**Hand-over note: customer visit, mobile C-arm**

The customer makes X-ray imaging chains and wants a machine to carry them, sold under its own name to hospitals: a self-driving mobile X-ray C-arm for 2D and 3D imaging during surgery. Staff now push heavy arms about and lose the view they had. This one must drive to the table, creep in any direction, turn on the spot and return to a stored view. All arm movements turn about one isocentre.

Volume is 150 a year. Cost aim: €70,000 without the imaging chain, and €250,000 for tooling.

**Given by the customer**
- Tube unit 525 × 244 × 161 mm, 36 kg; 25 kW in pulses, 600 W mean heat. Collimator 5.5 kg.
- Detector 344 × 344 × 64 mm, 11 kg, plus 2 kg of drape and tracker.

**Targets**
- 800 mm free between tube and detector covers; 650 mm from beam to the arm's inside; chassis at least 400 mm from the beam.
- Height travel 400 mm at 80 mm/s; tilt 200° each way at 30°/s; orbital sweep 175° at 15°/s.
- Doors 900 × 2,100 mm, lift cabins 2.5 m deep, at most 650 kg.
- 0.9 m/s, ramps of 1:20, floors 6 mm out under one wheel.
- 230 V, 1,500 W; drives unplugged.
- IEC 60601-1; no tipping at 5° in any imaging pose, or at 10° in transport.
- No axis may drop or swing when power fails or one transmission part breaks. A dead machine must come off the patient.
- Wiped daily with disinfectant; no loose leads on the arm.

We are a mid-sized medical equipment builder: machining, fabrication, printing and assembly in house, with the usual suppliers of castings, forgings, extrusions, gears, springs, composites, electronics, and blown, moulded and formed plastics.

---

## What hangs where

I estimate the loaded arm (tube side, detector side, ring) at 135 kg, its centre up to 0.21 m from the isocentre. That gives 135 × 9.81 × 0.21 ≈ 280 N m about either turning axis. Carriage, head and column bring the lifted mass to about 245 kg, or 2.4 kN.

The chassis must stay clear of the beam, so the arm overhangs. With the column 1,355 mm behind the isocentre, arm, carriage and head bring about 1.8 kN m, and 2.2 kN m with the tube swung forward.

## Which axes the floor can replace

| Choice | Taken | Weighed | Why it loses |
|---|---|---|---|
| Movement on the floor | four driven Mecanum wheels | two driven wheels and castors | cannot creep sideways; a cross-slide would have to carry 245 kg and 2.2 kN m |
| Arm's balance | none, strong brakes | counterweight | 280 N m at 0.8 m radius takes 36 kg more on the overhang |
| Orbit drive | toothed belt | gear segment | 224° at 880 mm is 3.4 m of teeth on a bent ring |
| Leads across the tilt | slip ring | cable loop | must absorb 440° of twist, with hoses |
| Large covers | thermoformed | injection moulded | large moulds would eat the tooling budget at 150 a year |

The wheels give two travels and yaw, so the machine adds only lift, tilt and orbit.

## Four wheels that all touch

Mecanum wheels steer by balanced forces, so an unloaded wheel makes the machine veer. Both front wheels therefore sit on a rocker, free by 0.8° each way. Over the 690 mm track that takes up 9.6 mm under one wheel.

With the tube swung forward, the centre of mass comes about 0.18 m behind the front axle. On a 550 mm wheelbase the front pair carries 67% of 5.6 kN: 1.9 kN a wheel. Ballast of 431 × 452 × 40 mm steel, 61 kg, lies on the floor plate under the battery.

Each wheel has a 200 W geared motor, about half of it inside the hollow axle. At 14 N m and 90 mm radius, four give 620 N; a 1:20 ramp takes 280 N. A cone, three pins and a central lock hold the wheel, so it comes off for cleaning.

## Lifting from behind

A 150 × 130 mm extruded column rides on two size 25 rails, two blocks each, 132 mm apart. The overhang loads a block with 2.2 / (2 × 0.132) = 8.3 kN. Bending between slides and head lowers the isocentre by about 1.2 mm at 1.8 kN m.

Welding would draw machined rail seats out of line. The grooves are milled oversize before it; the slide then holds the rails parallel while resin is poured round them.

A ball screw stands inside the column, where a guard tube keeps the cables off it. One spring brake sits on the motor and another on the screw, behind the belt.

## Turning without dragging cables

The tilt shaft is hollow, with a 60 mm bore for a slip ring that also passes coolant. That bore calls for large taper bearings, here 90 mm. A bridge supports the pinion's outer end, so the gearbox does not take the whole tooth force.

The ring's inner radius of 742 mm leaves room for detector, plate and saddle. It spans 224°: 196° of sweep and the carriage's own grip. Eight track rollers, leaning 45°, run on four spring-steel wires, because bare aluminium would not stand their line contact. A bent extrusion is not true enough, so flanks and channels are milled after ageing.

| Axis | Needs | Drive gives | Motor speed |
|---|---|---|---|
| Lift | 2.4 kN | 4.1 kN | 80 mm/s ÷ 5 mm × 3 = 2,880 rpm |
| Tilt | 280 N m | 560 N m | 5 rpm × 550 = 2,750 rpm |
| Orbit | 280 N m | 870 N m | 2.5 rpm × 50 × 22.9 = 2,860 rpm |

All three use 400 W servos. Two pad brakes grip the ring itself with 2 × 1.2 kN × 0.35 × 0.81 m = 680 N m, whatever becomes of the belt.

## Materials and processes at 150 a year

| Family | Material | Process, and what it asks |
|---|---|---|
| Frame, rocker | S235 | laser-cut, welded; pivots reamed afterwards |
| Carriage cheeks | S355, 20 mm | laser-cut; one part for both sides |
| Column, ring | 6063-T6 | extruded; screw ports in the column's section, stock for milling in the ring's |
| Head housing | A356 | sand cast with 1.2° draft, then bored |
| Tilt gears | 16MnCr5 | hobbed, case-hardened, ground seats |
| Wheel bodies | 6061-T6 | turned, pockets indexed, hard-anodised |
| Large covers | ABS, 3 mm | thermoformed, routed; drafted walls |
| Wheel covers, end and cheek caps, strut fairings | PC-ABS, ABS | small injection moulds |
| Handle and keypad pods, detector posts, holster | PA12 | powder printed; no tooling |

## Power, heat and a dead machine

Mains feeds a charger whose input is limited to 1,500 W. At an assumed 90% it gives 1,350 W and fills the empty battery in 1.8 hours at best; with 1,500 W out it would draw 1,670 W, 170 W too much. A 48 V, 50 Ah battery (2.4 kWh) drives the machine, and a generator with an energy store supplies the 25 kW pulses. A pump takes the tube's heat to a cooler in the chassis: 600 W at 20 W/K is 30 K above the room.

The harness climbs inside the column; the arm's share passes the slip ring and plugs into a spring reel. From there a flat cable lies in a groove on the ring's back. Motors, drives, bearings, rails, brakes and sensors are bought.

If the machine dies, a backup battery, selector and release button open the brakes of wheels, tilt or orbit for moving by hand; the lift creeps under its drive.

## Building it from the floor up

1. Weld the frame; fit rocker and wheels.
2. Lower in the column with its screw, brake and slides; pour the rail beds.
3. Load ballast, battery and generator before anything overhangs.
4. Close the chassis covers; fit head and carriage.
5. Bring in the ring, set the rollers with shims, dowel their blocks.
6. Mount tube and detector, each between the two halves of its cover.

Wheels, wheel covers and grid come off easily. Changing the lift belt does not: the column must be propped and the thrust bearing unbolted.

## Check against the note

| Target | Verdict |
|---|---|
| 800 mm free space | met: 930 over catches and beam window |
| 650 mm arm depth | met: 742 |
| Chassis 400 mm from beam | met: about 480 |
| One isocentre | tilt and orbit axes cross there as drawn; sag beyond the column's 1.2 mm is to be worked out |
| Travel 400 mm, tilt 200°, sweep 175° | met: 450 mm, 220°, 196° |
| Axis speeds | met by the ratios above: at most 2,880 rpm, under the 3,000 usual for 400 W servos |
| Doors and lift cabin | met: 800 wide, 1,840 high when lowered, 2,190 long |
| 650 kg | estimated 570; to be weighed |
| 0.9 m/s | met: 1.08, where 14 N m × 12 rad/s takes 168 W of each motor's 200 |
| 1:20 ramp | 340 N left for rolling resistance; to be tested |
| 6 mm uneven floor | met: 9.6 |
| Return to a stored view | absolute encoders on lift, tilt and orbit; on the floor only wheel encoders, which slip can mislead; a sensor that finds the table or room must be added, and is not in the model yet; to be tested |
| 230 V, 1,500 W; unplugged driving | met: the charger's input is limited to 1,500 W, and nothing else hangs on the mains; the draw is to be tested |
| IEC 60601-1 | to be tested |
| Tipping | about 15° forward with the arm raised, by estimate; sideways to be worked out; to be tested |
| Holding on power failure | spring brakes on every driven axis; to be tested |
| Holding after a broken part | **missed** |
| Dead machine off the patient | release provided, but a freed arm can swing with 280 N m, or 350 N at 0.8 m; tilt and orbit need a damped release; to be tested |
| Disinfectant | to be tested |
| No loose leads on the arm | met: they run inside the ring or in its groove |
| Cost and tooling | not costed; formed covers, cut plate and printed small parts serve them; both sums are to be worked out from suppliers' prices |

The missed hold after a broken part is the main weakness. Orbit and lift survive a parted belt. But tilt is held only through its pinion and gearbox: the shaft's encoder would notice a break, not stop it. The lift's screw, nut and thrust bearing are also single.

Before release, tilt needs a spring brake on the shaft itself and the lift a second hold that bypasses its screw, and a dead machine must still come off the patient. Still to be worked out are room for a brake of well over 280 N m round the hollow shaft, a hold of well over 2.4 kN between column and frame, and a release that frees the patient without letting a broken axis fall. Neither is in the model that follows, so one broken part can still drop the arm.

Two more points stay open. Until the rocker meets its stop, the front supports the machine sideways only at its central pivot. Under the centre of mass that base is 345 × 0.18 / 0.55 = 113 mm to each side. If the raised arm, swung aside, can roll the machine onto the stop at 5°, the rocker needs a lock for imaging. And the shells clear the floor by just 22 mm, the cable guards by 5, of which the foot of a 1:20 ramp takes 87 / 20 = 4.4. The guards must sit higher, and the customer has yet to name the highest door sill.

design.py (build123d, millimetres) builds the pieces and their assembly, and ends with product, the parts list, where each made piece names the folder of its shop programs. Part 1 of 6:

FILE: design.py
"""Self-driving mobile X-ray C-arm: four Mecanum wheels, lift, angulation and orbit about one isocentre."""
import math
from bisect import bisect
from functools import cache
from itertools import accumulate

from build123d import *


# ---------------------------------------------------------------- main sizes
ISO_Z = 1000                      # isocentre above the floor; it stands over x = 0
LIFT = (-40, 410)
ANGULATION = 220
ORBIT = 98
DETECTOR_FACE, TUBE_FACE, FOCUS = 520, -416, -624     # from the isocentre
TUB_FLOOR = DETECTOR_FACE + 4     # the grid's frame lies under it
AXLE_X = (622, 1172)
WHEEL_Y, WHEEL_R = 345, 90
SEAM_X = 1170                     # middle of the angulation scale
COLUMN_X, COLUMN_L, COLUMN_W, COLUMN_R = 1355, 150, 130, 22
WALL = 3                          # of all formed covers
GAP = 0.8                         # between neighbouring covers
GLUE = 0.1                        # bond line

# ---------------------------------------------------------------- skin
# Rows of a hull: place along its axis, from, to, half width, corner radius at "from", corner radius at "to", and the share it takes of the hull's rise.
BASE_ROWS = [(-24, 518, 1345, 272, 30, 90), (10, 503, 1400, 272, 30, 90), (50, 486, 1462, 272, 30, 90), (90, 482, 1508, 272, 30, 90), (135, 489, 1546, 271, 32, 90), (175, 509, 1566, 269, 40, 90),
             (205, 543, 1574, 262, 55, 90), (226, 610, 1578, 253, 70, 90), (262, 722, 1580, 236, 80, 90), (300, 800, 1580, 216, 90, 90), (345, 862, 1580, 192, 90, 90)]
BASE_BOTTOM, SILL_Z, TAIL_Z = 22, 46, 54
NOSE_SEAM = (600, 208, 3.5)       # x, z and slope of the seam under the nose cover
NOSE_END, NOSE_TOP = 500, 104       # along and above that seam
POD_Z, POD_Y, COVER_Y = 80, 392, 400
POD_ROWS = ([(225, -126, 172, 131), (262, -123.5, 162, 126), (280, -122, 141, 123), (305, -120, 128, 120.4), (345, -117, 120, 117), (380, -114, 114, 114), (392, -111, 111, 111), (398, -104, 104, 104)],
            [(215, -186, 176, 158), (264, -176, 166, 154), (282, -150, 144, 142), (305, -132, 129, 131), (345, -121, 120, 121), (380, -114, 114, 114), (392, -111, 111, 111), (398, -104, 104, 104)])
BODY_ROWS = [(110, 800, 1540, 281, 165, 105), (160, 802, 1598, 285, 165, 105), (220, 805, 1622, 288, 165, 105), (410, 820, 1650, 292, 165, 105),
             (520, 829, 1657, 293, 165, 105), (730, 829, 1658, 293, 165, 105)]
BODY_TAPER = 0.12                 # the body is this much narrower at the front
LEAN = 0.03                       # draft of the walls that run in from a half shell's rim
PANEL_TOP, PANEL_BOTTOM = 688, 143
PANEL_EDGE = [(780, 491), (1150, 672), (1185, 685), (1225, PANEL_TOP), (1700, PANEL_TOP)]
PANEL_SKIRT = [(780, 338), (860, 306), (972, 268), (1090, 237), (1330, 178), (1440, 149), (1500, PANEL_BOTTOM), (1700, PANEL_BOTTOM)]
ARCH_R, ARCH_Z = 160, 82
DECK_Z, DECK_RIM, TRIM_GAP = 735, 505, 0.15
DECK_RISE = [(780, -224), (1000, -114), (1150, -39), (1215, -11), (1300, -2), (1500, 2), (1700, 6)]
DECK_ROWS = [(494, 834.5, 1652, 288.7, 161, 101, 0), (686, 840, 1646, 283, 157, 97, 0.9), (718, 846, 1640, 277, 151, 91, 0.985), (731, 856, 1630, 267, 142, 82, 1),
             (738, 880, 1606, 243, 126, 72, 1), (729, 930, 1578, 212, 112, 66, 1), (717, 1040, 1548, 194, 100, 70, 1), (715, 1162, 1519, 181, 92, 80, 0.95),
             (725, 1180, 1504, 168, 84, 76, 0.46), (735, 1197, 1491, 153, 76, 70, 0.1), (744, 1220, 1470, 132, 62, 58, 0)]
TRIM_WINDOW = (853, 1633, 270, 144, 84)
# Head, carriage, tube and detector are measured from the isocentre.
HEAD_X, HEAD_SPLIT = 1194, -100
HEAD_ROWS = [(-112, 1000, 1510, 181, 40, 34), (0, 1000, 1492, 176, 40, 34), (98, 1000, 1476, 171, 40, 34), (112, 1000, 1472, 165, 40, 40), (142, 1000, 1469, 138, 40, 70),
             (166, 1000, 1467, 94, 40, 70), (177, 1000, 1463, 58, 40, 52), (180, 1000, 1454, 38, 36, 36)]
BELLY_ROWS = [(-88, 1000, 1512, 183, 40, 34), (-100, 1000, 1508, 180, 40, 34), (-135, 1000, 1494, 158, 40, 40), (-162, 1000, 1478, 122, 40, 45), (-172, 1000, 1464, 92, 40, 45)]
BAND_R, BAND_W = 180, 24
CARRIAGE_ROWS = [(750, -162, 162, 127, 30, 30), (830, -177, 177, 134, 40, 40), (900, -188, 188, 143, 56, 56), (980, -188, 188, 164, 98, 98), (1070, -187, 187, 177, 145, 145),
                 (1190, -180, 180, 180, 200, 200)]
CARRIAGE_X = (905, SEAM_X - BAND_W / 2 - 1)
SADDLE_EDGE = [(905, 168), (930, 128), (952, 66), (972, 0), (997, -58), (1022, -91), (1062, -101), (1200, -101)]      # between white and grey
BOSS_X, BOSS_Z, BOSS_R, BOSS_Y = 972, -172, 42, 150
TUBE_SPLIT = -632
HOOD_ROWS = [(-645, -408, 334, 172, 70, 60), (-570, -396, 329, 166, 70, 60), (-480, -368, 312, 154, 70, 62), (-446, -348, 296, 144, 70, 64),
             (-429, -300, 256, 124, 70, 64), (-420, -210, 180, 96, 66, 62), (TUBE_FACE, -100, 90, 60, 50, 50)]
PAN_RISE = [(-420, 64), (-330, 66), (-280, 57), (-200, 30), (-100, 8), (0, 1), (100, 8), (200, 30), (280, 57), (340, 72)]
PAN_ROWS = [(-620, -408, 334, 172, 70, 60, 0), (-645, -406, 329, 170, 70, 60, 0), (-690, -400, 318, 152, 68, 60, 0.5), (-728, -388, 300, 100, 62, 58, 0.95),
            (-738, -350, 262, 66, 50, 50, 1), (-738, -40, 40, 18, 18, 18, 1)]
DETECTOR_SPLIT = 634
TUB_ROWS = [(646, -336, 273, 197, 90, 46), (616, -332, 271, 195.5, 90, 46), (602, -316, 270.3, 195, 84, 46), (588, -258, 269.5, 194.2, 56, 46), (572, -238, 268.5, 193.2, 42, 46),
            (544, -232, 266, 191, 40, 46), (529, -226, 258, 184, 38, 44), (TUB_FLOOR, -212, 242, 170, 30, 36)]
HUMP_RISE = [(-350, -86), (-300, -63), (-200, -27), (-100, -7), (-60, -12), (0, -38), (110, -72), (200, -85), (290, -90)]
HUMP_ROWS = [(612, -338, 275, 199, 90, 46, 0), (634, -334, 271, 195, 88, 46, 0), (647, -327, 259, 181, 84, 46, 0.02), (672, -320, 236, 128, 76, 56, 0.29), (722, -312, 210, 82, 60, 56, 0.82),
             (738, -296, 170, 56, 46, 46, 1), (738, -140, -110, 12, 12, 12, 1)]
# The C: radii and half widths of its section
C_OUT, C_IN, C_HALF, C_WEB = 880, 742, 75, 57
C_LEGS = (760, 781, 843)          # inner leg from, to; outer leg from
C_ARC = 112                       # each way from the middle


# ---------------------------------------------------------------- hulls
def resampled(points, count, weight):
    """Points at even steps of length and turning along a fine line; weight is mm for each radian."""
    ways = [[b - a for a, b in zip(p, q)] for p, q in zip(points, points[1:])]
    sizes = [math.hypot(*w) for w in ways]
    units = [[v / s for v in w] for w, s in zip(ways, sizes)]
    turns = [math.dist(a, b) for a, b in zip(units[:1] + units, units)]
    for _ in range(len(turns) // 2 if weight else 0):
        turns = [(a + 2 * b + c) / 4 for a, b, c in zip(turns[:1] + turns, turns, turns[1:] + turns[-1:])]
    run = [0, *accumulate(s + weight * t for s, t in zip(sizes, turns))]
    out = []
    for k in range(count + 1):
        s = run[-1] * k / count
        i = min(bisect(run, s), len(run) - 1) - 1
        out.append([a + w * (s - run[i]) / (run[i + 1] - run[i]) for a, w in zip(points[i], ways[i])])
    return out


def faired(rows, count, weight=60):
    """Rows on curves that pass through the given ones and never overshoot them."""
    steps = [math.dist(a, b) for a, b in zip(rows, rows[1:])]
    rates = [[(v - u) / h for u, v in zip(a, b)] for a, b, h in zip(rows, rows[1:], steps)]
    slopes = [rates[0], *([2 * p * q / (p + q) if p * q > 0 else 0 for p, q in zip(a, b)] for a, b in zip(rates, rates[1:])), rates[-1]]
    run, fine = [0, *accumulate(steps)], []
    for i in range(201):
        k = min(bisect(run, run[-1] * i / 200), len(steps)) - 1
        h = steps[k]
        t = (run[-1] * i / 200 - run[k]) / h
        fine.append([(1 + 2 * t) * (1 - t) ** 2 * a + t * (1 - t) ** 2 * h * p + t * t * (3 - 2 * t) * b + t * t * (t - 1) * h * q
                     for a, b, p, q in zip(rows[k], rows[k + 1], slopes[k], slopes[k + 1])])
    return resampled(fine, count, weight)


def quarter(a, b, r):
    """A quarter of a full oval, a by b, whose corner is about r round."""
    p, q = max(2, 2.37 * a / r), max(2, 2.37 * b / r)
    fine = []
    for k in range(81):
        u, v, low, high = math.cos(k * math.pi / 160), math.sin(k * math.pi / 160), 0.9, 1.5
        for _ in range(22):
            size = (low + high) / 2
            low, high = (size, high) if abs(size * u) ** p + (size * v) ** q < 1 else (low, size)
        fine.append((a * size * u, b * size * v))
    return resampled(fine, 12, (a + b) / 3)


@cache
def oval(u0, u1, half, r0, r1, taper=0, bow=0, lean=0):
    """A closed outline from u0 to u1. taper narrows it toward u0, bow crowns that end, lean draws both ends in from the middle line."""
    a, mid = (u1 - u0) / 2, (u0 + u1) / 2
    side = quarter(a, half, r1)[:-1] + [(-u, v) for u, v in quarter(a, half, r0)[::-1]]
    ring = side + [(u, -v) for u, v in side[-2:0:-1]]
    return [(mid + u - u / a * lean * abs(v) + bow * (v / half) ** 2 * ((1 - u / a) / 2) ** 2, v * (1 - taper * ((1 - u / a) / 2) ** 2)) for u, v in ring]


def along(table):
    """The smooth curve through a table of x and z, as a function of x."""
    fine = faired(table, 120)

    def height(x):
        i = min(max(bisect([p[0] for p in fine], x), 1), len(fine) - 1)
        (x0, z0), (x1, z1) = fine[i - 1], fine[i]
        return z0 + (z1 - z0) * (x - x0) / (x1 - x0)
    return height


@cache
def rings_of(rows, step, rise, **shape):
    """Outlines through the rows, at even steps over the skin: a loft through uneven sections bulges."""
    lift = along(rise) if rise else lambda x: 0
    given = [[c for u, v in oval(*row[1:6], **shape) for c in (u, v, row[0] + sum(row[6:]) * lift(u))] for row in rows]
    length = sum(math.dist(a, b) for a, b in zip(given, given[1:])) / math.sqrt(len(given[0]) / 3)
    return [[Vector(*ring[k:k + 3]) for k in range(0, len(ring), 3)] for ring in faired(given, round(length / step), 0)]


def hull(rows, wall=0.0, axis=Plane.XY, shut=False, step=12, rise=(), **shape):
    """A smooth solid through rows along the normal of axis. With wall: the room inside, which is open at the first row, and at the last unless that is shut."""
    rings, way = rings_of(tuple(rows), step, tuple(rise), **shape), math.copysign(1, rows[-1][0] - rows[0][0])
    last = len(rings) - 1
    ends = {0: rows[0][0], last: rings[-1][0].Z - way * wall * shut}
    rings = [[p - (ring[(i + 1) % len(ring)] - ring[i - 1]).cross(rings[min(k + 1, last)][i] - rings[max(k - 1, 0)][i]).normalized() * wall * way
              for i, p in enumerate(ring)] for k, ring in enumerate(rings)]
    halves = [in_halves([axis.from_local_coords((p.X, p.Y, ends.get(k, p.Z))) for p in ring]) for k, ring in enumerate(rings)]
    skins = [Shell.make_loft([Wire([pair[k]]) for pair in halves]).face() for k in (0, 1)]
    solid = Solid(Shell([*skins, Face(Wire(halves[0])), Face(Wire(halves[-1]))])).fix()
    return solid if solid.volume > 0 else Solid(solid.wrapped.Reversed())


def in_halves(points):
    """A smooth ring through points, as two edges."""
    p, n = [Vector(q) for q in points], len(points) // 2
    ways = [(p[1] - p[-1]) / 2, (p[n + 1] - p[n - 1]) / 2]
    return [Edge.make_spline(half, ways[::k], parameters=list(range(n + 1)), scale=False) for half, k in ((p[:n + 1], 1), (p[n:] + p[:1], -1))]


ALONG_X = Plane((0, 0, 0), x_dir=(0, 0, 1), z_dir=(1, 0, 0))      # rows give x, then z from and to


def block(x0, x1, y0, y1, z0, z1):
    return Solid.make_box(abs(x1 - x0), abs(y1 - y0), abs(z1 - z0), Plane((min(x0, x1), min(y0, y1), min(z0, z1))))


def rod(d, start, end):
    way = Vector(end) - Vector(start)
    return Solid.make_cylinder(d / 2, way.length, Plane(start, z_dir=way))


def across(sketch, y0=-500, y1=500):
    """A sketch of x and z, drawn out along y."""
    return extrude(Plane.XZ.offset(-y0) * sketch, amount=y1 - y0, dir=(0, 1, 0), mode=Mode.PRIVATE)


def polygon(*points):
    return Face(Wire.make_polygon(points))


def disc(r, x=0, y=0):
    return Face(Wire.make_circle(r, Plane((x, y, 0))))


def sloped(x, z, angle, lift=0):
    """The plane through x, z that rises toward +x."""
    return Plane((x, 0, z), x_dir=(math.cos(math.radians(angle)), 0, math.sin(math.radians(angle))), z_dir=(-math.sin(math.radians(angle)), 0, math.cos(math.radians(angle)))).offset(lift)


def polar(r, angle):
    return r * math.cos(math.radians(angle)), r * math.sin(math.radians(angle))


def rounded(length, width, r, x=0, y=0):
    face = Face.make_rect(length, width, Plane((x, y, 0)))
    return face.fillet_2d(r, face.vertices())


def column_outline(more=0):
    return rounded(COLUMN_L + 2 * more, COLUMN_W + 2 * more, COLUMN_R + more)


def beside(table, far):
    """The face between the smooth curve through a table of x and z, and the height far."""
    points = [Vector(p) for p in faired(table, 40, 100)]
    corners = [points[-1], Vector(points[-1].X, far), Vector(points[0].X, far), points[0]]
    return Face(Wire([Edge.make_spline(points), *(Edge.make_line(a, b) for a, b in zip(corners, corners[1:]))]))


def shell(shape, bounds, wall=0):
    """What lies within bounds of the cover whose outside is the hull."""
    return (shape(wall) & bounds).solid().cut(shape(wall + WALL))


@cache
def base_hull(wall=0):
    return hull(BASE_ROWS, wall, bow=3, lean=LEAN, step=16)


@cache
def pod_hull(k, wall=0):
    rows = [(y, a, b, half, 999, 999) for y, a, b, half in POD_ROWS[k]]
    return hull(rows, wall, Plane((AXLE_X[k], 0, POD_Z), x_dir=(1, 0, 0), z_dir=(0, -1, 0)), shut=True, step=8)


@cache
def lower_hull(wall=0):
    return base_hull(wall).fuse(pod_hull(0, wall)).fuse(pod_hull(1, wall))


@cache
def body_hull(wall=0):
    return hull(BODY_ROWS, wall, taper=BODY_TAPER, lean=LEAN, step=28)


@cache
def deck_hull(wall=0):
    """The mound round the column is cut level."""
    return hull(DECK_ROWS, wall, shut=True, step=9, rise=DECK_RISE, taper=BODY_TAPER, lean=LEAN).cut(block(1180, 1510, -170, 170, DECK_Z + WALL + TRIM_GAP - wall, 800))


@cache
def head_hull(wall=0):
    return hull(HEAD_ROWS, wall, shut=True, step=8)


@cache
def belly_hull(wall=0):
    return hull(BELLY_ROWS, wall, shut=True, step=9)


@cache
def carriage_hull(wall=0):
    return hull(CARRIAGE_ROWS, wall, ALONG_X, lean=LEAN, step=25)


@cache
def bossed_hull(wall=0):
    with BuildPart() as boss:
        with Locations(Plane((BOSS_X, 20, BOSS_Z), z_dir=(0, -1, 0))):
            Cone(BOSS_R + 6 - wall, BOSS_R - wall, BOSS_Y + 20 - wall, align=(Align.CENTER, Align.CENTER, Align.MIN))
        fillet(boss.faces().sort_by(Axis.Y)[0].edges(), 9 - wall)
    return carriage_hull(wall).fuse(boss.solid())


@cache
def hood_hull(wall=0):
    return hull(HOOD_ROWS, wall, shut=True, step=11)


@cache
def pan_hull(wall=0):
    return hull(PAN_ROWS, wall, shut=True, step=9, rise=PAN_RISE)


@cache
def tub_hull(wall=0):
    return hull(TUB_ROWS, wall, shut=True, step=5)


@cache
def hump_hull(wall=0):
    return hull(HUMP_ROWS, wall, shut=True, step=10, rise=HUMP_RISE)


# ---------------------------------------------------------------- formed covers
SILL_X, TAIL_X, NOSE_LUG_X, TAIL_STRAP_Z = (775, 1010), 1326, 1040, 222
COLLAR_SCREWS = [(x, y) for x in (1226, 1454) for y in (-32, 32)]
BELLY_SCREWS = [(x, y) for x in (1245, 1446) for y in (-50, 50)]
POST_X = 1414                     # screen post
STRUT_Y, STRUT_RAKE, STRUT_TOP = 232, 33, (1732, 945)
VENTS, VENT_D = [(y, z) for y in range(20, 141, 15) for z in range(305, 411, 15)], 10      # behind the cooler
INLET, POWER_BUTTON = (100, 225), (100, 470)      # in the far panel
PANEL_BUTTONS = [(-100, 470), (-60, 470), (-140, 470)]      # reset, brake release and its selector in the near panel
SOCKETS = [(-190, 330), (190, 330)]               # for the foot switch and the monitor trolley, which are units of their own
TUBE_SADDLE, DETECTOR_SADDLE, SADDLE_W = (-130, 130), (-195, -65), 68


def near_half(z0=-1000, z1=1000, x0=-2000, x1=2000, y=600):
    return block(x0, x1, -y, -GAP / 2, z0, z1)


def upright(sketch, z0, z1):
    return extrude(Plane.XY.offset(z0) * sketch, amount=z1 - z0, dir=(0, 0, 1), mode=Mode.PRIVATE)


def window(x0, x1, half, r=12):
    return rounded(x1 - x0, 2 * half, r, (x0 + x1) / 2)


def mirrored(shape):
    with BuildPart() as part:
        add(mirror(shape, Plane.XZ, mode=Mode.PRIVATE))
    return part.part


def on_skin(shape, start, way):
    """The place where a line from inside meets a hull; its z points out of the skin."""
    point, normal = max(shape.find_intersection_points(Axis(start, way)), key=lambda hit: (hit[0] - Vector(start)).dot(Vector(way)))
    return Plane(point, z_dir=normal if normal.dot(Vector(way)) > 0 else -normal).location


def traced(outline, shape, plane):
    """What lies inside a hull of an outline that is drawn on the plane."""
    return plane.to_local_coords((plane * outline & shape).face())


def bores(places, d, depth, above=3):
    return [at * rod(d, (0, 0, above), (0, 0, -depth)) for at in places]


@cache
def cover_screws(cover):
    """Places of the screws that hold a cover from outside except on tube and detector."""
    sides = lambda spots: [((x, 0, z), (0, s, 0)) for x, z in spots for s in (-1, 1)]
    shape, lines = {
        "nose": (base_hull, sides([(NOSE_LUG_X, 278)])),
        "tail": (base_hull, [((1500, 22, TAIL_STRAP_Z), (1, 0, 0))]),
        "panel": (body_hull, [((1500, y, 435.5), (1, 0, 0)) for y in (-30, 30)]),
        "head": (head_hull, [((1400, y, 40), (1, 0, 0)) for y in (-24, 24)]),
        "saddle": (carriage_hull, [((x, -22, 0), (0, 0, 1)) for x in (1060, 1140)]),
        "carriage": (carriage_hull, [((x, -22, 0), (0, 0, -1)) for x in (1060, 1140)]),
        "hood": (hood_hull, sides([(x, -610) for x in TUBE_POSTS])),
        "plugs": (hood_hull, sides([(x, HOOD_PLUG[2]) for x in (-HOOD_PLUG[1], HOOD_PLUG[1])])),
        "pan": (pan_hull, sides([(x, -652) for x in TUBE_POSTS])),
        "tub": (tub_hull, sides([(x, 618) for x in DETECTOR_POSTS])),
        "keys": (tub_hull, [((0, y, DETECTOR_KEYS[2]), (-1, 0, 0)) for y in KEY_LEADS]),
        "hump": (hump_hull, [((x, s * 166, 630), (0, 0, 1)) for x in DETECTOR_POSTS for s in (-1, 1)]),
        "handle": (tub_hull, [((-292, y, 630), (0, 0, -1)) for y in (-HANDLE_HALF, HANDLE_HALF)]),
    }[cover]
    return [on_skin(shape(), *line) for line in lines]


TUBE_POSTS, DETECTOR_POSTS, HANDLE_HALF = (-135, 135), (-165, 165), 110
COVER_HOLE = 4.6
HOOD_PLUG = (8, 80, -458)         # blanking plugs in the hood's flanks: hole, x, z
DETECTOR_KEYS, KEY_LEADS = (110, 20, 551), (40, 80)      # keypad under the detector's handle: length, width, height; y of its lead and of the stop button
GRID_CATCHES, GRID_MAGNETS = ([(x, s * y) for s in (-1, 1)] for x, y in ((-178, 132), (164, 110)))
CATCH_THREAD, MAGNET_D = 10, 8


SEAM_AT = sloped(*NOSE_SEAM).location      # lower shells and nose cover are measured from their seam


@cache
def make_near_lower_shell():
    with BuildPart() as part:
        add(SEAM_AT.inverse() * shell(lower_hull, near_half(0, 300, y=POD_Y)))
        split(bisect_by=Plane.XY, keep=Keep.BOTTOM)
        add(sill_cut(), mode=Mode.SUBTRACT)
    return part.part


def sill_cut():
    """What is cut away under nose, pods, sill and tail."""
    edge = [(400, BASE_BOTTOM), (742, BASE_BOTTOM), *((x, SILL_Z) for x in SILL_X), (1043, BASE_BOTTOM), (1295, BASE_BOTTOM), (TAIL_X, TAIL_Z), (1700, TAIL_Z)]
    with BuildSketch() as cut:
        add(polygon(*edge, (1700, -100), (400, -100)))
        fillet([v for v in cut.vertices() if 400 < v.X < 1700], 30)
    return SEAM_AT.inverse() * across(cut.sketch)


def mains_way():
    """Behind the mains socket"""
    return SEAM_AT.inverse() * on_skin(base_hull(), (1500, INLET[0], INLET[1] + 4), REAR)


def make_far_lower_shell():
    with BuildPart() as part:
        add(mirrored(make_near_lower_shell()))
        add(bores([mains_way()], 40, 14) + bores([SEAM_AT.inverse() * at for at in cover_screws("tail")], COVER_HOLE, 6), mode=Mode.SUBTRACT)
    return part.part


def nose_window():
    """Round the generator"""
    return upright(window(278, 700, 212, 30), 0, 200)


def nose_screws():
    return [SEAM_AT.inverse() * at for at in cover_screws("nose")]


def make_nose_cover():
    with BuildPart() as part:
        add(shell(lambda wall: SEAM_AT.inverse() * base_hull(wall), block(-200, NOSE_END, -300, 300, GAP, NOSE_TOP)))
        add([nose_window(), *bores(nose_screws(), COVER_HOLE, 6)], mode=Mode.SUBTRACT)
    return part.part


def panel_cuts():
    """What is cut away above the body panel, under it, and over the wheel."""
    return [across(face) for face in (beside(PANEL_EDGE, 800), beside(PANEL_SKIRT, 0), disc(ARCH_R, AXLE_X[1], ARCH_Z))]


@cache
def body_panel():
    with BuildPart() as part:
        add(shell(body_hull, near_half(PANEL_BOTTOM + 0.5, PANEL_TOP - 0.5)))
        for cut in panel_cuts():
            add(cut, mode=Mode.SUBTRACT)
    return part.part


@cache
def rear_spot(y, z):
    return on_skin(body_hull(), (1500, y, z), (1, 0, 0))


def make_near_body_panel():
    with BuildPart() as part:
        add(body_panel())
        add([rod(VENT_D, (1600, -y, z), (1700, -y, z)) for y, z in VENTS], mode=Mode.SUBTRACT)
        add(bores([rear_spot(*SOCKETS[0])], 24, 8) + bores([rear_spot(*at) for at in PANEL_BUTTONS], 22.3, 8) + bores(cover_screws("panel")[:1], 5.5, 6), mode=Mode.SUBTRACT)
    return part.part


def make_far_body_panel():
    with BuildPart() as part:
        add(mirrored(body_panel()))
        add([rod(VENT_D, (1600, y, z), (1700, y, z)) for y, z in VENTS], mode=Mode.SUBTRACT)
        add(bores([rear_spot(*INLET), rear_spot(*SOCKETS[1])], 24, 8) + bores([rear_spot(*POWER_BUTTON)], 22.3, 8) + bores(cover_screws("panel")[1:], 5.5, 6), mode=Mode.SUBTRACT)
    return part.part


def trim_window():
    return Face(Wire(in_halves(oval(*TRIM_WINDOW, taper=BODY_TAPER, lean=LEAN))))


def make_deck_trim():
    with BuildPart() as part:
        add(shell(deck_hull, block(700, 1800, -400, 400, DECK_RIM, 800)))
        add(upright(trim_window(), DECK_RIM - 5, 800), mode=Mode.SUBTRACT)
    return part.part


def strut_place(side):
    """At the top of a strut; z runs up along it."""
    return Pos(STRUT_TOP[0], side * STRUT_Y, STRUT_TOP[1]) * Rot(0, STRUT_RAKE, 0)


CORD_HOLE, GROMMET_HOLE = (1566, 40), 12
STRUT_HOLE = (1595, 46, 30)       # x, length and width of the deck's slot for each strut


def deck_openings():
    x, length, width = STRUT_HOLE
    return [upright(outline, 690, 770) for outline in (Pos(COLUMN_X, 0) * column_outline(3), *(rounded(length, width, 14, x, y) for y in (-STRUT_Y, STRUT_Y)))]


@cache
def grommet_place():
    return on_skin(deck_hull(WALL + TRIM_GAP), (*CORD_HOLE, 600), UP)


def make_deck():
    with BuildPart() as part:
        add(shell(deck_hull, block(700, 1800, -400, 400, DECK_RIM, 800), WALL + TRIM_GAP))
        add(deck_openings() + bores([grommet_place()], GROMMET_HOLE, 6), mode=Mode.SUBTRACT)
        add([rod(5.5, (x, y, DECK_Z - 6), (x, y, DECK_Z + 2)) for x, y in COLLAR_SCREWS], mode=Mode.SUBTRACT)
    return part.part


def make_head_cover():
    with BuildPart() as part:
        add(shell(head_hull, block(HEAD_X + 0.2, 1600, -300, 300, HEAD_SPLIT + GAP / 2, 300)))
        add(rod(44, (POST_X, 0, 150), (POST_X, 0, 200)), mode=Mode.SUBTRACT)
        add(bores(cover_screws("head"), COVER_HOLE, 6), mode=Mode.SUBTRACT)
    return part.part


def make_head_belly():
    with BuildPart() as part:
        add(shell(belly_hull, block(HEAD_X + 0.2, 1600, -300, 300, -300, HEAD_SPLIT - GAP / 2)))
        add(upright(Pos(COLUMN_X, 0) * column_outline(1), -200, -150), mode=Mode.SUBTRACT)
        add([rod(5.5, (x, y, -180), (x, y, -160)) for x, y in BELLY_SCREWS], mode=Mode.SUBTRACT)
    return part.part


def saddle_face(shift):
    """All that lies above the line between white and grey."""
    return Pos(shift, shift) * beside([(880, 200), *SADDLE_EDGE], 400)


@cache
def make_near_carriage_cover():
    with BuildPart() as part:
        add(shell(bossed_hull, near_half(-300, SADDLE_EDGE[0][1] - 8, *CARRIAGE_X)))
        add(across(saddle_face(-GAP / 2)), mode=Mode.SUBTRACT)
        add(bores(cover_screws("carriage"), COVER_HOLE, 6), mode=Mode.SUBTRACT)
    return part.part


def make_far_carriage_cover():
    return mirrored(make_near_carriage_cover())


@cache
def make_near_saddle_cover():
    with BuildPart() as part:
        add(shell(carriage_hull, near_half(SADDLE_EDGE[-1][1] + 1, 300, *CARRIAGE_X)))
        add(across(saddle_face(GAP / 2)), mode=Mode.INTERSECT)
        add(bores(cover_screws("saddle"), COVER_HOLE, 6), mode=Mode.SUBTRACT)
    return part.part


def make_far_saddle_cover():
    return mirrored(make_near_saddle_cover())


def make_tube_hood():
    with BuildPart() as part:
        add(shell(hood_hull, block(-500, 500, -300, 300, TUBE_SPLIT + GAP / 2, 0)))
        add(bores(cover_screws("hood"), COVER_HOLE, 6) + bores(cover_screws("plugs"), HOOD_PLUG[0], 6), mode=Mode.SUBTRACT)
    return part.part


def pan_window():
    return upright(window(TUBE_SADDLE[0] - 5, 255, SADDLE_W / 2 + 5), -800, -660)


def make_tube_pan():
    with BuildPart() as part:
        add(shell(pan_hull, block(-500, 500, -300, 300, -900, TUBE_SPLIT - GAP / 2)))
        add(pan_window(), mode=Mode.SUBTRACT)
        add(bores(cover_screws("pan"), COVER_HOLE, 6), mode=Mode.SUBTRACT)
    return part.part


def under_tub(spots):
    return [Plane((x, y, TUB_FLOOR), x_dir=REAR, z_dir=DOWN).location for x, y in spots]


def make_detector_tub():
    with BuildPart() as part:
        add(shell(tub_hull, block(-500, 500, -300, 300, 0, DETECTOR_SPLIT - GAP / 2)))
        add(bores(cover_screws("tub") + cover_screws("handle") + cover_screws("keys"), COVER_HOLE, 6), mode=Mode.SUBTRACT)
        add(bores(under_tub(GRID_CATCHES), CATCH_THREAD + 0.2, 6) + bores(under_tub(GRID_MAGNETS), MAGNET_D + 2 * GLUE, 6), mode=Mode.SUBTRACT)
    return part.part


def hump_window():
    return upright(window(-245, DETECTOR_SADDLE[1] + 5, SADDLE_W / 2 + 5), 660, 800)


def make_detector_hump():
    with BuildPart() as part:
        add(shell(hump_hull, block(-500, 500, -300, 300, DETECTOR_SPLIT + GAP / 2, 900)))
        add(hump_window(), mode=Mode.SUBTRACT)
        add(bores(cover_screws("hump"), COVER_HOLE, 6), mode=Mode.SUBTRACT)
    return part.part


# ---------------------------------------------------------------- standard parts and holes
PITCH = {3: 0.5, 4: 0.7, 5: 0.8, 6: 1, 8: 1.25, 10: 1.5, 12: 1.75, 20: 2.5}
CLEARANCE = {3: 3.4, 4: 4.5, 5: 5.5, 6: 6.6, 8: 9, 10: 11}
COUNTERBORE = {5: 10, 6: 11, 8: 15, 10: 18}
CAP_HEADS = {3: (5.5, 2.5), 4: (7, 3), 5: (8.5, 4), 6: (10, 5), 8: (13, 6), 10: (16, 8)}      # ISO 4762: head, key
BUTTON_HEADS = {4: (7.6, 2.2, 2.5), 5: (9.5, 2.75, 3), 6: (10.5, 3.3, 4)}                     # ISO 7380: head, height, key
PILOT = 3.3                       # for the 4.2 tapping screw
HERE = [Location()]
UP, DOWN, FRONT, REAR, NEAR, FAR = (0, 0, 1), (0, 0, -1), (-1, 0, 0), (1, 0, 0), (0, -1, 0), (0, 1, 0)
SIDES = (-1, 1)


def seats(points, out):
    """Places of screws: the face that the head bears on, and the way the head points."""
    return [Plane(p, z_dir=out).location for p in points]


def within(frames, places):
    return [frame * place for frame in frames for place in places]


def circle_of(d, count, z, first=0):
    return [(*polar(d / 2, first + 360 * k / count), z) for k in range(count)]


def steps(z, *runs, edge=0.5, bore=False):
    """A turned contour from z on, as (diameter, z). Each run is (diameter, to) or a cone (diameter, to, diameter there). Its outer edges are broken."""
    out, inward = [], 2 * edge * (1 if bore else -1)
    proud = lambda a, b: b is None or (a < b if bore else a > b) and abs(a - b) > 2.5 * edge
    for k, (d, to, *cone) in enumerate(runs):
        end = cone[0] if cone else d
        before, after = runs[k - 1][-1 if len(runs[k - 1]) > 2 else 0] if k else None, runs[k + 1][0] if k + 1 < len(runs) else None
        slope = (end - d) / (to - z) * edge
        out += [(d + inward, z), (d + slope, z + edge)] if proud(d, before) else [(d, z)] * (d != before)
        out += [(end - slope, to - edge), (end + inward, to)] if proud(end, after) else [(end, to)]
        z = to
    return out


def turned(outside, inside=None):
    inside = inside or [(0, outside[0][1]), (0, outside[-1][1])]
    return Solid.revolve(polygon(*((d / 2, 0, z) for d, z in outside + inside[::-1])), 360, Axis.Z)


def ring(outer, inner, z0, z1):
    return turned([(outer, z0), (outer, z1)], [(inner, z0), (inner, z1)])


def clear_holes(places, m, grip, sunk=0):
    """Clearance for screws that pass through grip, with a counterbore sunk deep."""
    top = [(COUNTERBORE[m], 0), (COUNTERBORE[m], sunk)] if sunk else []
    return [at * turned([(CLEARANCE[m], -grip), (CLEARANCE[m], 0), *top]) for at in places]


def slots(places, m, grip, travel):
    """Clearance for screws that are set by travel each way along the product's x."""
    with BuildSketch() as slot:
        SlotCenterToCenter(2 * travel, CLEARANCE[m])
    return [Plane(at.position, x_dir=REAR, z_dir=Plane(at).z_dir) * upright(slot.sketch, -grip, 0) for at in places]


def sunk_holes(places, m, grip):
    head = 2.24 * m + 0.1         # ISO 10642
    return [at * turned([(CLEARANCE[m], -grip), (CLEARANCE[m], (CLEARANCE[m] - head) / 2), (head, 0)]) for at in places]


def tapped_holes(places, m, grip, depth, blind=True, lead=0):
    """Threads that begin grip under the screws' heads; a blind one is drilled three pitches deeper."""
    core = round(m - PITCH[m] + 0.001, 1)
    foot = [(core, -grip - depth - 3 * PITCH[m]), (core, -grip - depth)] * blind
    return [at * turned([*foot, (m, -grip - depth), (m, lead - grip)]) for at in places]


def threads_at(places, m, grip, depth):
    return [{"male": False, "d": m, "pitch": PITCH[m], "from": list((at * Pos(0, 0, -grip)).position), "to": list((at * Pos(0, 0, -grip - depth)).position)} for at in places]


def thread(male, d, pitch, z0, z1):
    return {"male": male, "d": d, "pitch": pitch, "from": [0, 0, z0], "to": [0, 0, z1]}


def screw_sizes(name):
    d, length = name.split()[1].lstrip("M").split("x")
    return float(d), float(length)


@cache
def make_screw(name):
    d, length = screw_sizes(name)
    shank = [(0.8 * d, -length), (d, 0.1 * d - length)]
    with BuildPart() as screw:
        if name.startswith("ISO4762"):
            (head, key), top = CAP_HEADS[d], d
            add(turned([*shank, (d, 0), (head, 0), (head, 0.9 * d), (0.9 * head, d)]))
        elif name.startswith("ISO7380"):
            head, top, key = BUTTON_HEADS[d]
            add(turned([*shank, (d, 0), (head, 0), (head, 0.15 * top), (0.88 * head, 0.45 * top), (0.48 * head, top)]))
        elif name.startswith("ISO4026"):
            top, key = 0, d / 2
            add(turned([*shank, (d, 0)]))
        elif name.startswith("ISO10642"):
            top, key = 0, 0.62 * d
            add(turned([*shank, (d, -0.62 * d), (2.24 * d, 0)]))
        else:
            top, key = 0.83 * d, 0.55 * d
            add(turned([(0.2 * d, -length), (d, 0.8 * d - length), (d, 0), (1.9 * d, 0), (1.9 * d, 0.48 * d), (1.24 * d, top)]))
        with BuildSketch(Plane.XY.offset(top)):
            RegularPolygon(key / 2, 6, major_radius=False)
        extrude(amount=-0.4 * d, mode=Mode.SUBTRACT)
    return screw.part


def revolved(outside, inside=None):
    with BuildPart() as part:
        add(turned(outside, inside))
    return part.part


def make_dowel(d, length):
    return revolved(steps(0, (d, length), edge=0.1 * d))


def make_washer(bore, outside, thick):
    return revolved([(outside, 0), (outside, thick)], [(bore, 0), (bore, thick)])


def make_nut(flats, bore, height, collar=0):
    with BuildPart() as part:
        with BuildSketch():
            RegularPolygon(flats / 2, 6, major_radius=False)
        extrude(amount=height)
        if collar:
            add(turned([(0.94 * flats, height), (0.8 * flats, height + collar)]))
        add(rod(bore, (0, 0, 0), (0, 0, height + collar)), mode=Mode.SUBTRACT)
    return part.part


def make_shoulder_screw():
    """ISO 7379, 6 x 10 with M5; z = 0 is the foot of the shoulder."""
    with BuildPart() as screw:
        add(turned([(4, -9.5), (5, -9), (5, 0), (6, 0), (6, 10.2), (10, 10.2), (10, 14.2), (9, 14.7)]))
        with BuildSketch(Plane.XY.offset(14.7)):
            RegularPolygon(1.5, 6, major_radius=False)
        extrude(amount=-2.5, mode=Mode.SUBTRACT)
    return screw.part


BUSH_HOLE, CABLE_GATE, CLIP_T, CLIP_ARM, WASHER_T = 14, 44, 2, 22, 1.6


def make_cable_bush(hole):
    flange = hole + (3 if hole < 20 else 6)
    return revolved([(hole - 1, -5), (hole + 0.1, -4.5), (hole + 0.1, 0), (flange, 0), (flange, 1.5)], steps(-5, (hole - 4, 1.5), bore=True))


def make_grommet(cord):
    """Its lips seal on both faces of the deck, and its raised neck on the cord."""
    d = GROMMET_HOLE + 1      # the hole squeezes it by a millimetre
    return revolved([(d - 2, -WALL - 5), (d + 1.5, -WALL - 1), (d + 1.5, -WALL), (d, -WALL), (d, 0), (d + 5, 0), (d + 4, 1.5), (cord + 4, 3), (cord + 2, 7)], [(cord, -WALL - 5), (cord, 7)])


def make_blanking_plug(hole):
    return revolved([(hole - 1, -5), (hole + 0.1, -4.5), (hole + 0.1, 0), (hole + 3, 0), (hole + 1, 1.2)], [(hole - 3, -5), (hole - 3, 0), (0, 0), (0, 1.2)])


def make_cable_clip(bore, arm=CLIP_ARM):
    """A rubber-lined P-clip under the head of its screw; the loop lies along y."""
    with BuildPart() as part:
        add(block(-6, arm, -6, 6, -CLIP_T, 0))
        add(rod(bore + 2 * CLIP_T, (arm, -6, bore / 2), (arm, 6, bore / 2)))
        add([rod(bore, (arm, -6, bore / 2), (arm, 6, bore / 2)), *clear_holes(HERE, 5, CLIP_T)], mode=Mode.SUBTRACT)
    return part.part


END_WASHER = (36, 4)


def make_end_washer():
    """Holds a keyed hub against the shoulder of a gearbox's shaft."""
    with BuildPart() as part:
        add(upright(disc(END_WASHER[0] / 2), -END_WASHER[1], 0))
        add(sunk_holes(HERE, 6, END_WASHER[1]), mode=Mode.SUBTRACT)
    return part.part


def end_seat(z):
    """Of the screw in a shaft whose hub ends at z."""
    return seats([(0, 0, z - END_WASHER[1])], DOWN)


def output_shaft(hub, collar, end):
    """Of a gearbox: 20 with a key, a shoulder, and an M6 centre hole (DIN 332). It ends short of the hub's face."""
    with BuildPart() as part:
        add(keyed_shaft(20, hub[0] + 0.5, end, (hub[0] + 3, hub[1] - 2)))
        add(turned([(25, hub[1]), (25, collar)]))
        add(tapped_holes(end_seat(hub[0]), 6, END_WASHER[1] + 0.5, 17, False), mode=Mode.SUBTRACT)
    return part.part


def make_inner_ring(bore, outside, width):
    race = bore + 0.32 * (outside - bore)
    return revolved([(race, 0), (race, width)], steps(0, (bore, width), edge=0.4, bore=True))


def make_outer_ring(bore, outside, width):
    """With its balls and seals."""
    race = bore + 0.32 * (outside - bore) + 0.1
    return revolved(steps(0, (outside, width), edge=0.4), [(outside - 0.5 * (outside - race), 0), (outside - 0.5 * (outside - race), 0.3), (race, 0.3), (race, width - 0.3),
                                                           (outside - 0.5 * (outside - race), width - 0.3), (outside - 0.5 * (outside - race), width)])


TIGHT = 0.02                      # interference of a pressed ring or hub
SNUG = 0.012                      # and of an m5 or m6 seat
KEYS = {12: (4, 1.8), 14: (5, 2.3), 20: (6, 2.8)}      # DIN 6885: width, and depth in the hub


def keyed_shaft(d, z0, z1, key):
    """A bought shaft with its key, from key[0] to key[1]."""
    width, depth = KEYS[d]
    return turned(steps(z0, (d, z1), edge=0.4)).fuse(block(0, d / 2 + depth - 0.3, -width / 2 + 0.01, width / 2 - 0.01, *key))


def keyway(d, z0, z1):
    width, depth = KEYS[d]
    return block(0, d / 2 + depth, -width / 2, width / 2, z0, z1)


def gear_face(module, teeth, backlash):
    """Involute teeth of 20 degrees, one of them on +x."""
    pitch = module * teeth / 2
    base, tip, root = pitch * math.cos(math.radians(20)), pitch + module, pitch - 1.25 * module
    unwound = lambda r: math.degrees(math.tan(a := math.acos(min(base / r, 1))) - a)
    half = lambda r: 90 / teeth - math.degrees(backlash / 2 / pitch) + unwound(pitch) - unwound(r)
    low = max(base, root + 0.4 * module)
    flank = [low, (low + tip) / 2, tip]
    edges = []
    for k in range(teeth):
        mid, foot = 360 * k / teeth, half(low) + math.degrees(0.2 * module / root)
        up, down = ([polar(r, mid + s * half(r)) for r in flank[::-s]] for s in (-1, 1))
        corners = [polar(root, mid + foot), polar(root, mid + 360 / teeth - foot)]
        edges += [Edge.make_line(polar(root, mid - foot), up[0]), Edge.make_three_point_arc(*up), Edge.make_line(up[-1], down[0]), Edge.make_three_point_arc(*down),
                  Edge.make_line(down[-1], corners[0]), Edge.make_line(*corners)]
    return Face(Wire(edges))


def sector(r0, r1, a0, a1, x=0, y=0):
    arc = lambda r: [Vector(x, y) + Vector(polar(r, a)) for a in (a0, (a0 + a1) / 2, a1)]
    inner, outer = arc(r0), arc(r1)
    return Face(Wire([Edge.make_three_point_arc(*outer), Edge.make_line(outer[2], inner[2]), Edge.make_three_point_arc(*inner[::-1]), Edge.make_line(inner[0], outer[0])]))


def filleted(points, r):
    face = polygon(*points)
    return face.fillet_2d(r, face.vertices())


def lengthwise(sketch, x0, x1):
    """A sketch of y and z, drawn out along x."""
    return extrude(Plane.YZ.offset(x0) * sketch, amount=x1 - x0, dir=(1, 0, 0), mode=Mode.PRIVATE)


def both_sides(half):
    """The corners of an outline that is symmetric about its first coordinate's zero."""
    return [*half, *((-a, b) for a, b in half[::-1])]


def folded(corners, thickness, radius, width):
    """A strip along y, bent square at corners (x and z of its middle line)."""
    with BuildSketch() as section:
        with BuildLine():
            FilletPolyline(*corners, radius=radius + thickness / 2)
        trace(line_width=thickness)
    return across(section.sketch.clean(), -width / 2, width / 2)


def plugs(ports):
    """A keyed round socket with its plug at each port."""
    return [at * turned([(14, -3), (14, 3), (12, 3), (12, PLUG)]).fuse(block(0, 7.5, -1, 1, -3, 3)) for at in ports]


def case(length, width, height, ears, m, ports, ribs=0):
    """A bought unit on z = 0, with a mounting flange along each long side or at each end; ears are its holes."""
    with BuildPart() as unit:
        add(upright(rounded(length, width, 4), 0, height))
        add(upright(rounded(max(length, 2 * max(x for x, _ in ears) + 3 * m), max(width, 2 * max(y for _, y in ears) + 3 * m), 3), 0, EAR))
        add(clear_holes(seats([(x, y, EAR) for x, y in ears], UP), m, EAR), mode=Mode.SUBTRACT)
        if ribs:
            with Locations((0, 0, height)), GridLocations(0.7 * length / ribs, 0, ribs, 1):
                Box(0.35 * length / ribs, 0.7 * width, 8, mode=Mode.SUBTRACT)
        add(plugs(ports))
    return unit.part


EAR, PLUG = 3, 8


def grid(xs, ys):
    return [(x, y) for x in xs for y in ys]


def ear_seats(frames, ears):
    return within(frames, seats([(x, y, EAR) for x, y in ears], UP))


# ---------------------------------------------------------------- wheel module
# Its z runs outward along the axle from the wheel's middle.
CORNERS = [Plane((x, s * WHEEL_Y, WHEEL_R), x_dir=DOWN, z_dir=(0, s, 0)).location for s in SIDES for x in AXLE_X]
CORNER_NAMES = ["front near", "rear near", "front far", "rear far"]
HANDS = (-1, 1, 1, -1)            # seen from above, the upper rollers form an X, and those on the floor a diamond
FRAME_Y = (236, 248)              # side plates
AXLE_FACE = FRAME_Y[1] - WHEEL_Y
WHEEL_BEARING = (60, 78, 10)      # 6812-2RS
WHEEL_BEARINGS_AT = (-40, -5)
MOTOR_FACE, MOTOR_D, MOTOR_L = -8, 52, 185
AXLE = steps(AXLE_FACE - 8, (69.8, AXLE_FACE), (108, AXLE_FACE + 10), (65, -40), (59.98, 5))
AXLE_BORE = steps(AXLE_FACE - 8, (53, MOTOR_FACE), (32.1, 5), bore=True)
AXLE_SCREWS = seats(circle_of(88, 6, AXLE_FACE + 10, 30), UP)
MOTOR_SCREWS = seats(circle_of(41, 4, 9, 45), UP)
MOTOR_PORT = seats([(0, 0, MOTOR_FACE - MOTOR_L)], DOWN)
SPACER, SPACER_BORE = ([(d, WHEEL_BEARINGS_AT[0] + WHEEL_BEARING[2]), (d, WHEEL_BEARINGS_AT[1])] for d in (65, 60.2))
RETAINER, RETAINER_BORE = steps(5, (65, 9)), steps(5, (24, 9), bore=True)
WHEEL_HALF, RIM_D, WAIST_D, WAIST_HALF = 42, 170, 110, 22
HUB = steps(-50, (132, -WHEEL_HALF), (104, 16, 95))
HUB_SEAT = WHEEL_BEARING[1] - TIGHT
HUB_BORE = steps(-50, (HUB_SEAT, -30), (73, -5), (HUB_SEAT, 16), bore=True)
DRIVE_PINS = [Pos(p) for p in circle_of(118, 3, -50)]
CAP = steps(14.5, (77.9, 16), (94.6, 26), (27.8, 29), (30, 41))
CAP_BORE = steps(14.5, (12, 41), bore=True)
CAP_SCREWS = seats(circle_of(86.5, 4, 26, 45), UP)
LOCK, LOCK_BORE = steps(34, (106, WHEEL_HALF)), steps(34, (30, WHEEL_HALF), bore=True)
LOCK_PITCH, JAM_SCREW = 1.5, seats([(0, 22, WHEEL_HALF)], UP)
WHEEL_RIM = steps(-WHEEL_HALF, (RIM_D, WHEEL_HALF), edge=1)
WAIST = steps(-WAIST_HALF - 2, (RIM_D, -WAIST_HALF), (WAIST_D, WAIST_HALF), (RIM_D, WAIST_HALF + 2))[2:-2]
WHEEL_BORE = steps(-WHEEL_HALF, (104.1, 16, 95.1), (95.1, 34), (108, WHEEL_HALF), edge=0.8, bore=True)
# One roller at a time carries a wheel, up to 1.9 kN. It runs on two PTFE-lined bushes, at 15 MPa, whose flanges take the drive's thrust against the hard-anodised pocket.
ROLLERS, ROLLER_AT, ROLLER_L, ROLLER_END_D, ROLLER_PIN = 9, 73, 78, 24.8, (8, 90)
ROLLER_BUSH = (10, 15, 1, 9.5)          # outside, flange, its thickness, length
POCKET = (ROLLER_L + 0.4, 34, 4.5)      # length, width, corner
POCKET_FLOOR, NOTCH = 55.5, (ROLLER_PIN[1] / 2, 18, 67)      # notch: from, width, floor
CORE_D, CORE_HALF, CORE_HOLE = 16, ROLLER_L / 2 - ROLLER_BUSH[2], 8.5
CORE_GROOVES, CORE_GROOVE = (-22, -9, 9, 22), (14.4, 5)      # they key the tread: places; diameter and width
BUSH_SEAT = CORE_HALF - ROLLER_BUSH[3]
CORE = steps(-CORE_HALF, (CORE_D, CORE_HALF), edge=0.3)
CORE_BORE = steps(-CORE_HALF, (ROLLER_BUSH[0], -BUSH_SEAT), (CORE_HOLE, BUSH_SEAT), (ROLLER_BUSH[0], CORE_HALF), edge=0.3, bore=True)
ROLLER_BUSHES = seats([(0, 0, -CORE_HALF)], DOWN) + seats([(0, 0, CORE_HALF)], UP)


def make_wheel_axle():
    with BuildPart() as part:
        add(turned(AXLE, AXLE_BORE))
        add(clear_holes(AXLE_SCREWS, 8, 10) + clear_holes(MOTOR_SCREWS, 5, 9 - MOTOR_FACE), mode=Mode.SUBTRACT)
    return part.part


def make_bearing_spacer():
    return revolved(SPACER, SPACER_BORE)


def make_bearing_retainer():
    with BuildPart() as part:
        add(turned(RETAINER, RETAINER_BORE))
        add(clear_holes(MOTOR_SCREWS, 5, 4), mode=Mode.SUBTRACT)
    return part.part


def make_wheel_motor():
    with BuildPart() as part:
        add(turned(steps(MOTOR_FACE - MOTOR_L, (46, MOTOR_FACE - 150), (MOTOR_D, MOTOR_FACE - 70), (50, MOTOR_FACE - 64), (MOTOR_D, MOTOR_FACE), (32, MOTOR_FACE + 4))))
        add(plugs(MOTOR_PORT))
        add(rod(12.1, (0, 0, MOTOR_FACE - 30), (0, 0, 0)), mode=Mode.SUBTRACT)
        add(tapped_holes(MOTOR_SCREWS, 5, 9 - MOTOR_FACE, 10, False), mode=Mode.SUBTRACT)
    return part.part


def make_wheel_motor_shaft():
    with BuildPart() as part:
        add(keyed_shaft(12, MOTOR_FACE - 29.9, 34, (16, 32)))
    return part.part


def make_cone_hub():
    with BuildPart() as part:
        add(turned(HUB, HUB_BORE))
        add([at * rod(8 - TIGHT, (0, 0, 0), (0, 0, 8)) for at in DRIVE_PINS], mode=Mode.SUBTRACT)
        add(tapped_holes(CAP_SCREWS, 4, 10, 8), mode=Mode.SUBTRACT)
    return part.part


def make_drive_cap():
    with BuildPart() as part:
        add(turned(CAP, CAP_BORE))
        add([keyway(12, 14, 42), *clear_holes(CAP_SCREWS, 4, 10)], mode=Mode.SUBTRACT)
    return part.part


def make_wheel_lock():
    with BuildPart() as part:
        add(turned(LOCK, LOCK_BORE))
        with PolarLocations(32, 2):
            Cylinder(8, 100, mode=Mode.SUBTRACT)
        add(tapped_holes(JAM_SCREW, 6, 0, WHEEL_HALF - LOCK[0][1], False), mode=Mode.SUBTRACT)
    return part.part


def roller_places(hand):
    return [Rot(0, 0, 360 * k / ROLLERS) * Pos(ROLLER_AT, 0, 0) * Rot(45 * hand, 0, 0) for k in range(ROLLERS)]

def roller_pockets():
    """For a roller, and for the drill at each end of its pin."""
    start, width, floor = NOTCH
    return [lengthwise(rounded(POCKET[1], POCKET[0], POCKET[2]), POCKET_FLOOR - ROLLER_AT, 30), *(lengthwise(rounded(width, 30, POCKET[2], 0, s * (start + 15)), floor - ROLLER_AT, 30) for s in SIDES)]


def wheel_body(hand):
    with BuildPart() as part:
        add(turned(WHEEL_RIM[:2] + WAIST + WHEEL_RIM[2:], WHEEL_BORE))
        add([at * cut for at in roller_places(hand) for cut in roller_pockets()], mode=Mode.SUBTRACT)
        add([at * rod(ROLLER_PIN[0] - TIGHT, (0, 0, -NOTCH[0]), (0, 0, NOTCH[0])) for at in roller_places(hand)], mode=Mode.SUBTRACT)
        add([at * rod(8.2, (0, 0, 0), (0, 0, 17)) for at in DRIVE_PINS], mode=Mode.SUBTRACT)
    return part.part


def make_left_wheel_body():
    return wheel_body(1)


def make_right_wheel_body():
    return wheel_body(-1)


def core_grooves():
    d, width = CORE_GROOVE
    return [ring(CORE_D + 1, d, z - width / 2, z + width / 2) for z in CORE_GROOVES]


def make_roller_core():
    with BuildPart() as part:
        add(turned(CORE, CORE_BORE))
        add(core_grooves(), mode=Mode.SUBTRACT)
    return part.part


def make_roller_bush():
    outside, flange, thick, length = ROLLER_BUSH
    return revolved([(outside + TIGHT, thick - length), (outside + TIGHT, 0), (flange, 0), (flange, thick)], [(ROLLER_PIN[0] + 0.04, z) for z in (thick - length, thick)])


def barrel():
    half = CORE_HALF - 0.5
    with BuildPart() as part:
        with BuildSketch(Plane.XZ):
            with BuildLine():
                ThreePointArc((ROLLER_END_D / 2, -half), (WHEEL_R - ROLLER_AT, 0), (ROLLER_END_D / 2, half))
                Polyline((ROLLER_END_D / 2, half), (0, half), (0, -half), (ROLLER_END_D / 2, -half))
            make_face()
        revolve(axis=Axis.Z)
    return part.part


def make_roller_tread():
    """Of 60 Shore D, it gives 0.8 mm under the heaviest wheel."""
    with BuildPart() as part:
        add(barrel())
        Cylinder(CORE_D / 2, ROLLER_L, mode=Mode.SUBTRACT)
        add(core_grooves())
    return part.part


# The wheel cover's z runs outward from the pod's mouth, its y upward from the pod's middle.
POD_MOUTHS = [Plane((x, s * POD_Y, POD_Z), x_dir=(-s, 0, 0), z_dir=(0, s, 0)).location for s in SIDES for x in AXLE_X]
COVER_WALL, COVER_DEEP, MOUTH_R = 2.4, COVER_Y - POD_Y, 107.4
GUARD = (196, 26, 2)
COVER_FACE = [(222, 0.1), (221, 3), (217, 6.3), (208, COVER_DEEP)]
WING = [(248, -46), (234, -12), (227.4, 0), (220, 3.4)]
HOOKS, HOOK = (0, 90, 180), polygon(*both_sides([(5.6, -18), (6, 6)]))


def hook_slot():
    """Frees a hook from the rim, and lets a blade in to press it back."""
    return lengthwise(HOOK, MOUTH_R - 1, 160) & block(0, 170, -20, 20, -20, 5)


def make_wheel_cover():
    """A disc with a wing on each side of the wheel; three hooks spring 3 mm into the flare of the pod."""
    r, low = MOUTH_R, BASE_BOTTOM - POD_Z
    with BuildPart() as part:
        add(turned(COVER_FACE))
        add(turned([(2 * r - 0.6, 0), (2 * r - 2, 3.6), (206, COVER_DEEP - COVER_WALL)]), mode=Mode.SUBTRACT)
        with Locations((0, 18, COVER_DEEP + 4000 - 0.6)):
            Sphere(4000, rotation=(90, 0, 0), mode=Mode.SUBTRACT)
        add(turned(WING, [(243.4, -46), (229.4, -12), (223, 0.1), (217, 0.1), (217, 3.4)]) & lengthwise(polygon((-100, -50), (-12, -50), (-10, 10), (-100, 10)), -130, 130))
        hook = across(polygon((r - 1.7, 6), (r - 1.5, -18), (r - 0.5, -18), (r + 3.3, -12), (r + 3.1, -11), (r - 0.5, -8), (r - 0.5, 6)), -10, 10) & lengthwise(HOOK, 90, 130)
        add([Rot(0, 0, angle) * hook_slot() for angle in HOOKS], mode=Mode.SUBTRACT)
        add([Rot(0, 0, angle) * hook for angle in HOOKS])
        add(lengthwise(polygon((low, COVER_DEEP), (low, 20), (-150, 20), (-150, -52), (low + 1.5, -52)), -150, 150), mode=Mode.SUBTRACT)
    return part.part


def make_cable_guard():
    """Pushes cables on the floor aside."""
    length, height, thick = GUARD
    with BuildPart() as part:
        with BuildSketch():
            RectangleRounded(length - 22, height, 4)
            with Locations([(x, -height / 2) for x in (-22, 22)]):
                SlotOverall(24, 12, mode=Mode.SUBTRACT)
        extrude(amount=thick)
    return part.part


GUARD_AT = Pos(0, 5 + GUARD[1] / 2 - POD_Z, COVER_DEEP - COVER_WALL - GUARD[2])

# ---------------------------------------------------------------- frame
FLOOR_Z, FRAME_X, SIDE_TOP = (32, 44), (552, 1240), 160
# The front wheels sit on a rocker, so that all four stay loaded on an uneven floor.
NOSE_WALL, CROSS_WALL, ARCH_TOP = (FRAME_X[0], 560), (684, 692), 185
ROCK, ROCKER_PIN, ROCKER_BUSH, ROCKER_PLAY = 0.8, (20, 140), (24, 28, 2, 16), 0.2      # degrees each way; bush: outside, flange, its thickness, length
ROCKER_X = (NOSE_WALL[1] + ROCKER_BUSH[2] + ROCKER_PLAY, CROSS_WALL[0] - ROCKER_BUSH[2] - ROCKER_PLAY)
ROCKER_HALF, BEAM_T, BEAM_Z = 57, 10, (52, 140)
ROCKER_STOP = WHEEL_R + polar(FRAME_Y[1], ROCK)[1] + polar(ROCKER_HALF, ROCK)[0]
PIVOT = Plane((FRAME_X[0], 0, WHEEL_R), z_dir=REAR).location
ROCKER_BUSHES = seats([(ROCKER_X[0], 0, WHEEL_R)], FRONT) + seats([(ROCKER_X[1], 0, WHEEL_R)], REAR)
CROSS_GATES = seats([(CROSS_WALL[1], s * 168, 150) for s in SIDES], REAR)
RIB_TABS, RIB_TAB = (-80, 80), (30, 8)
LEDGE_X, LEDGE_Z, FRONT_LUG_T = 500, (66, 74), 20
LEDGE_SCREWS = seats([(514, y, LEDGE_Z[0]) for y in (-160, -50)], DOWN)
FRONT_WALL, REAR_WALL, TOWER_Y = (1222, 1230), (1450, 1458), (117, 132)
TOWER_T = TOWER_Y[1] - TOWER_Y[0]
SHOULDER_Z, SHOULDER_Y, TONGUE_Z = 470, 272, DECK_Z - WALL
RAIL_Z, RAIL = (46, 730), (23, 22)                    # size 25: width, height
RAIL_Y, RAIL_BED, RAIL_RELIEF = 120, 2, (30, 10)      # the rail's foot; the resin round it; the notch that keeps the floor's weld off the groove
RAIL_SCREWS = [seats([(COLUMN_X, s * TOWER_Y[1], z) for z in range(RAIL_Z[0] + 35, RAIL_Z[1], 60)], (0, s, 0)) for s in SIDES]
EAR_TOP, STOP_PAD = 190, (16, 10)                     # the slide plates' ears meet the stops' pads, 14 before the blocks reach the rails' ends
STOP_X, STOP_Y, STOP_Z = (1410, 1445), 67, (EAR_TOP + LIFT[1] + STOP_PAD[1], 680)
STOP_SCREWS = [seats([(sum(STOP_X) / 2, s * TOWER_Y[1], z) for z in (STOP_Z[0] + 15, STOP_Z[1] - 15)], (0, s, 0)) for s in SIDES]
SLIDE_HOLES = ((-33, 33), (222, 246, 270, 294))
SWITCHES = seats([(COLUMN_X + SLIDE_HOLES[0][1], -TOWER_Y[1], z) for z in (SLIDE_HOLES[1][0] + LIFT[0], SLIDE_HOLES[1][-1] + LIFT[1])], NEAR)
SENSOR_REACH = 35
THRUST_SCREWS = seats([(COLUMN_X + x, y, FLOOR_Z[0]) for x, y in grid((-25, 25), (-25, 25))], DOWN)
BRAKE_POSTS, BRAKE_POST_L = grid((-30, 30), (-54, 54)), 75
POST_SCREWS = seats([(COLUMN_X + x, y, FLOOR_Z[0]) for x, y in BRAKE_POSTS], DOWN)
LIFT_MOTOR_X, BRACKET_T, BRACKET_TOP = COLUMN_X - 185, 6, 130
BELT_SET = 4                      # each way: the slots that tension the lift's belt
BRACKET_SCREWS = seats([(LIFT_MOTOR_X + x, y, FLOOR_Z[1] + BRACKET_T) for x, y in grid((-22, 22), (-76, 76))], UP)
BALLAST_X, BALLAST_Y, BALLAST_TOP = (694, 1125), 226, 84
BALLAST_SCREWS = seats([(x, y, BALLAST_TOP) for x, y in grid((714, 1106), (-60, 60))], UP)
BATTERY, BATTERY_EARS, BATTERY_AT = (350, 300, 130), grid((-145, 145), (-162, 162)), Pos(915, 0, BALLAST_TOP)
SHELF_T, SHELF_TOP, SHELF_X, SHELF_L = 6, 235, 1005, 240
SHELF_SCREWS = seats([(SHELF_X + x, y, BALLAST_TOP + SHELF_T) for x, y in grid((-95, 95), (-210, 210))], UP)
GENERATOR, GENERATOR_EARS, GENERATOR_AT = (230, 290, 255), grid((-95, 95), (-156, 156)), Pos(1010, 0, SHELF_TOP)
DRIVE, DRIVE_EARS = (100, 72, 38), [(-56, 0), (56, 0)]
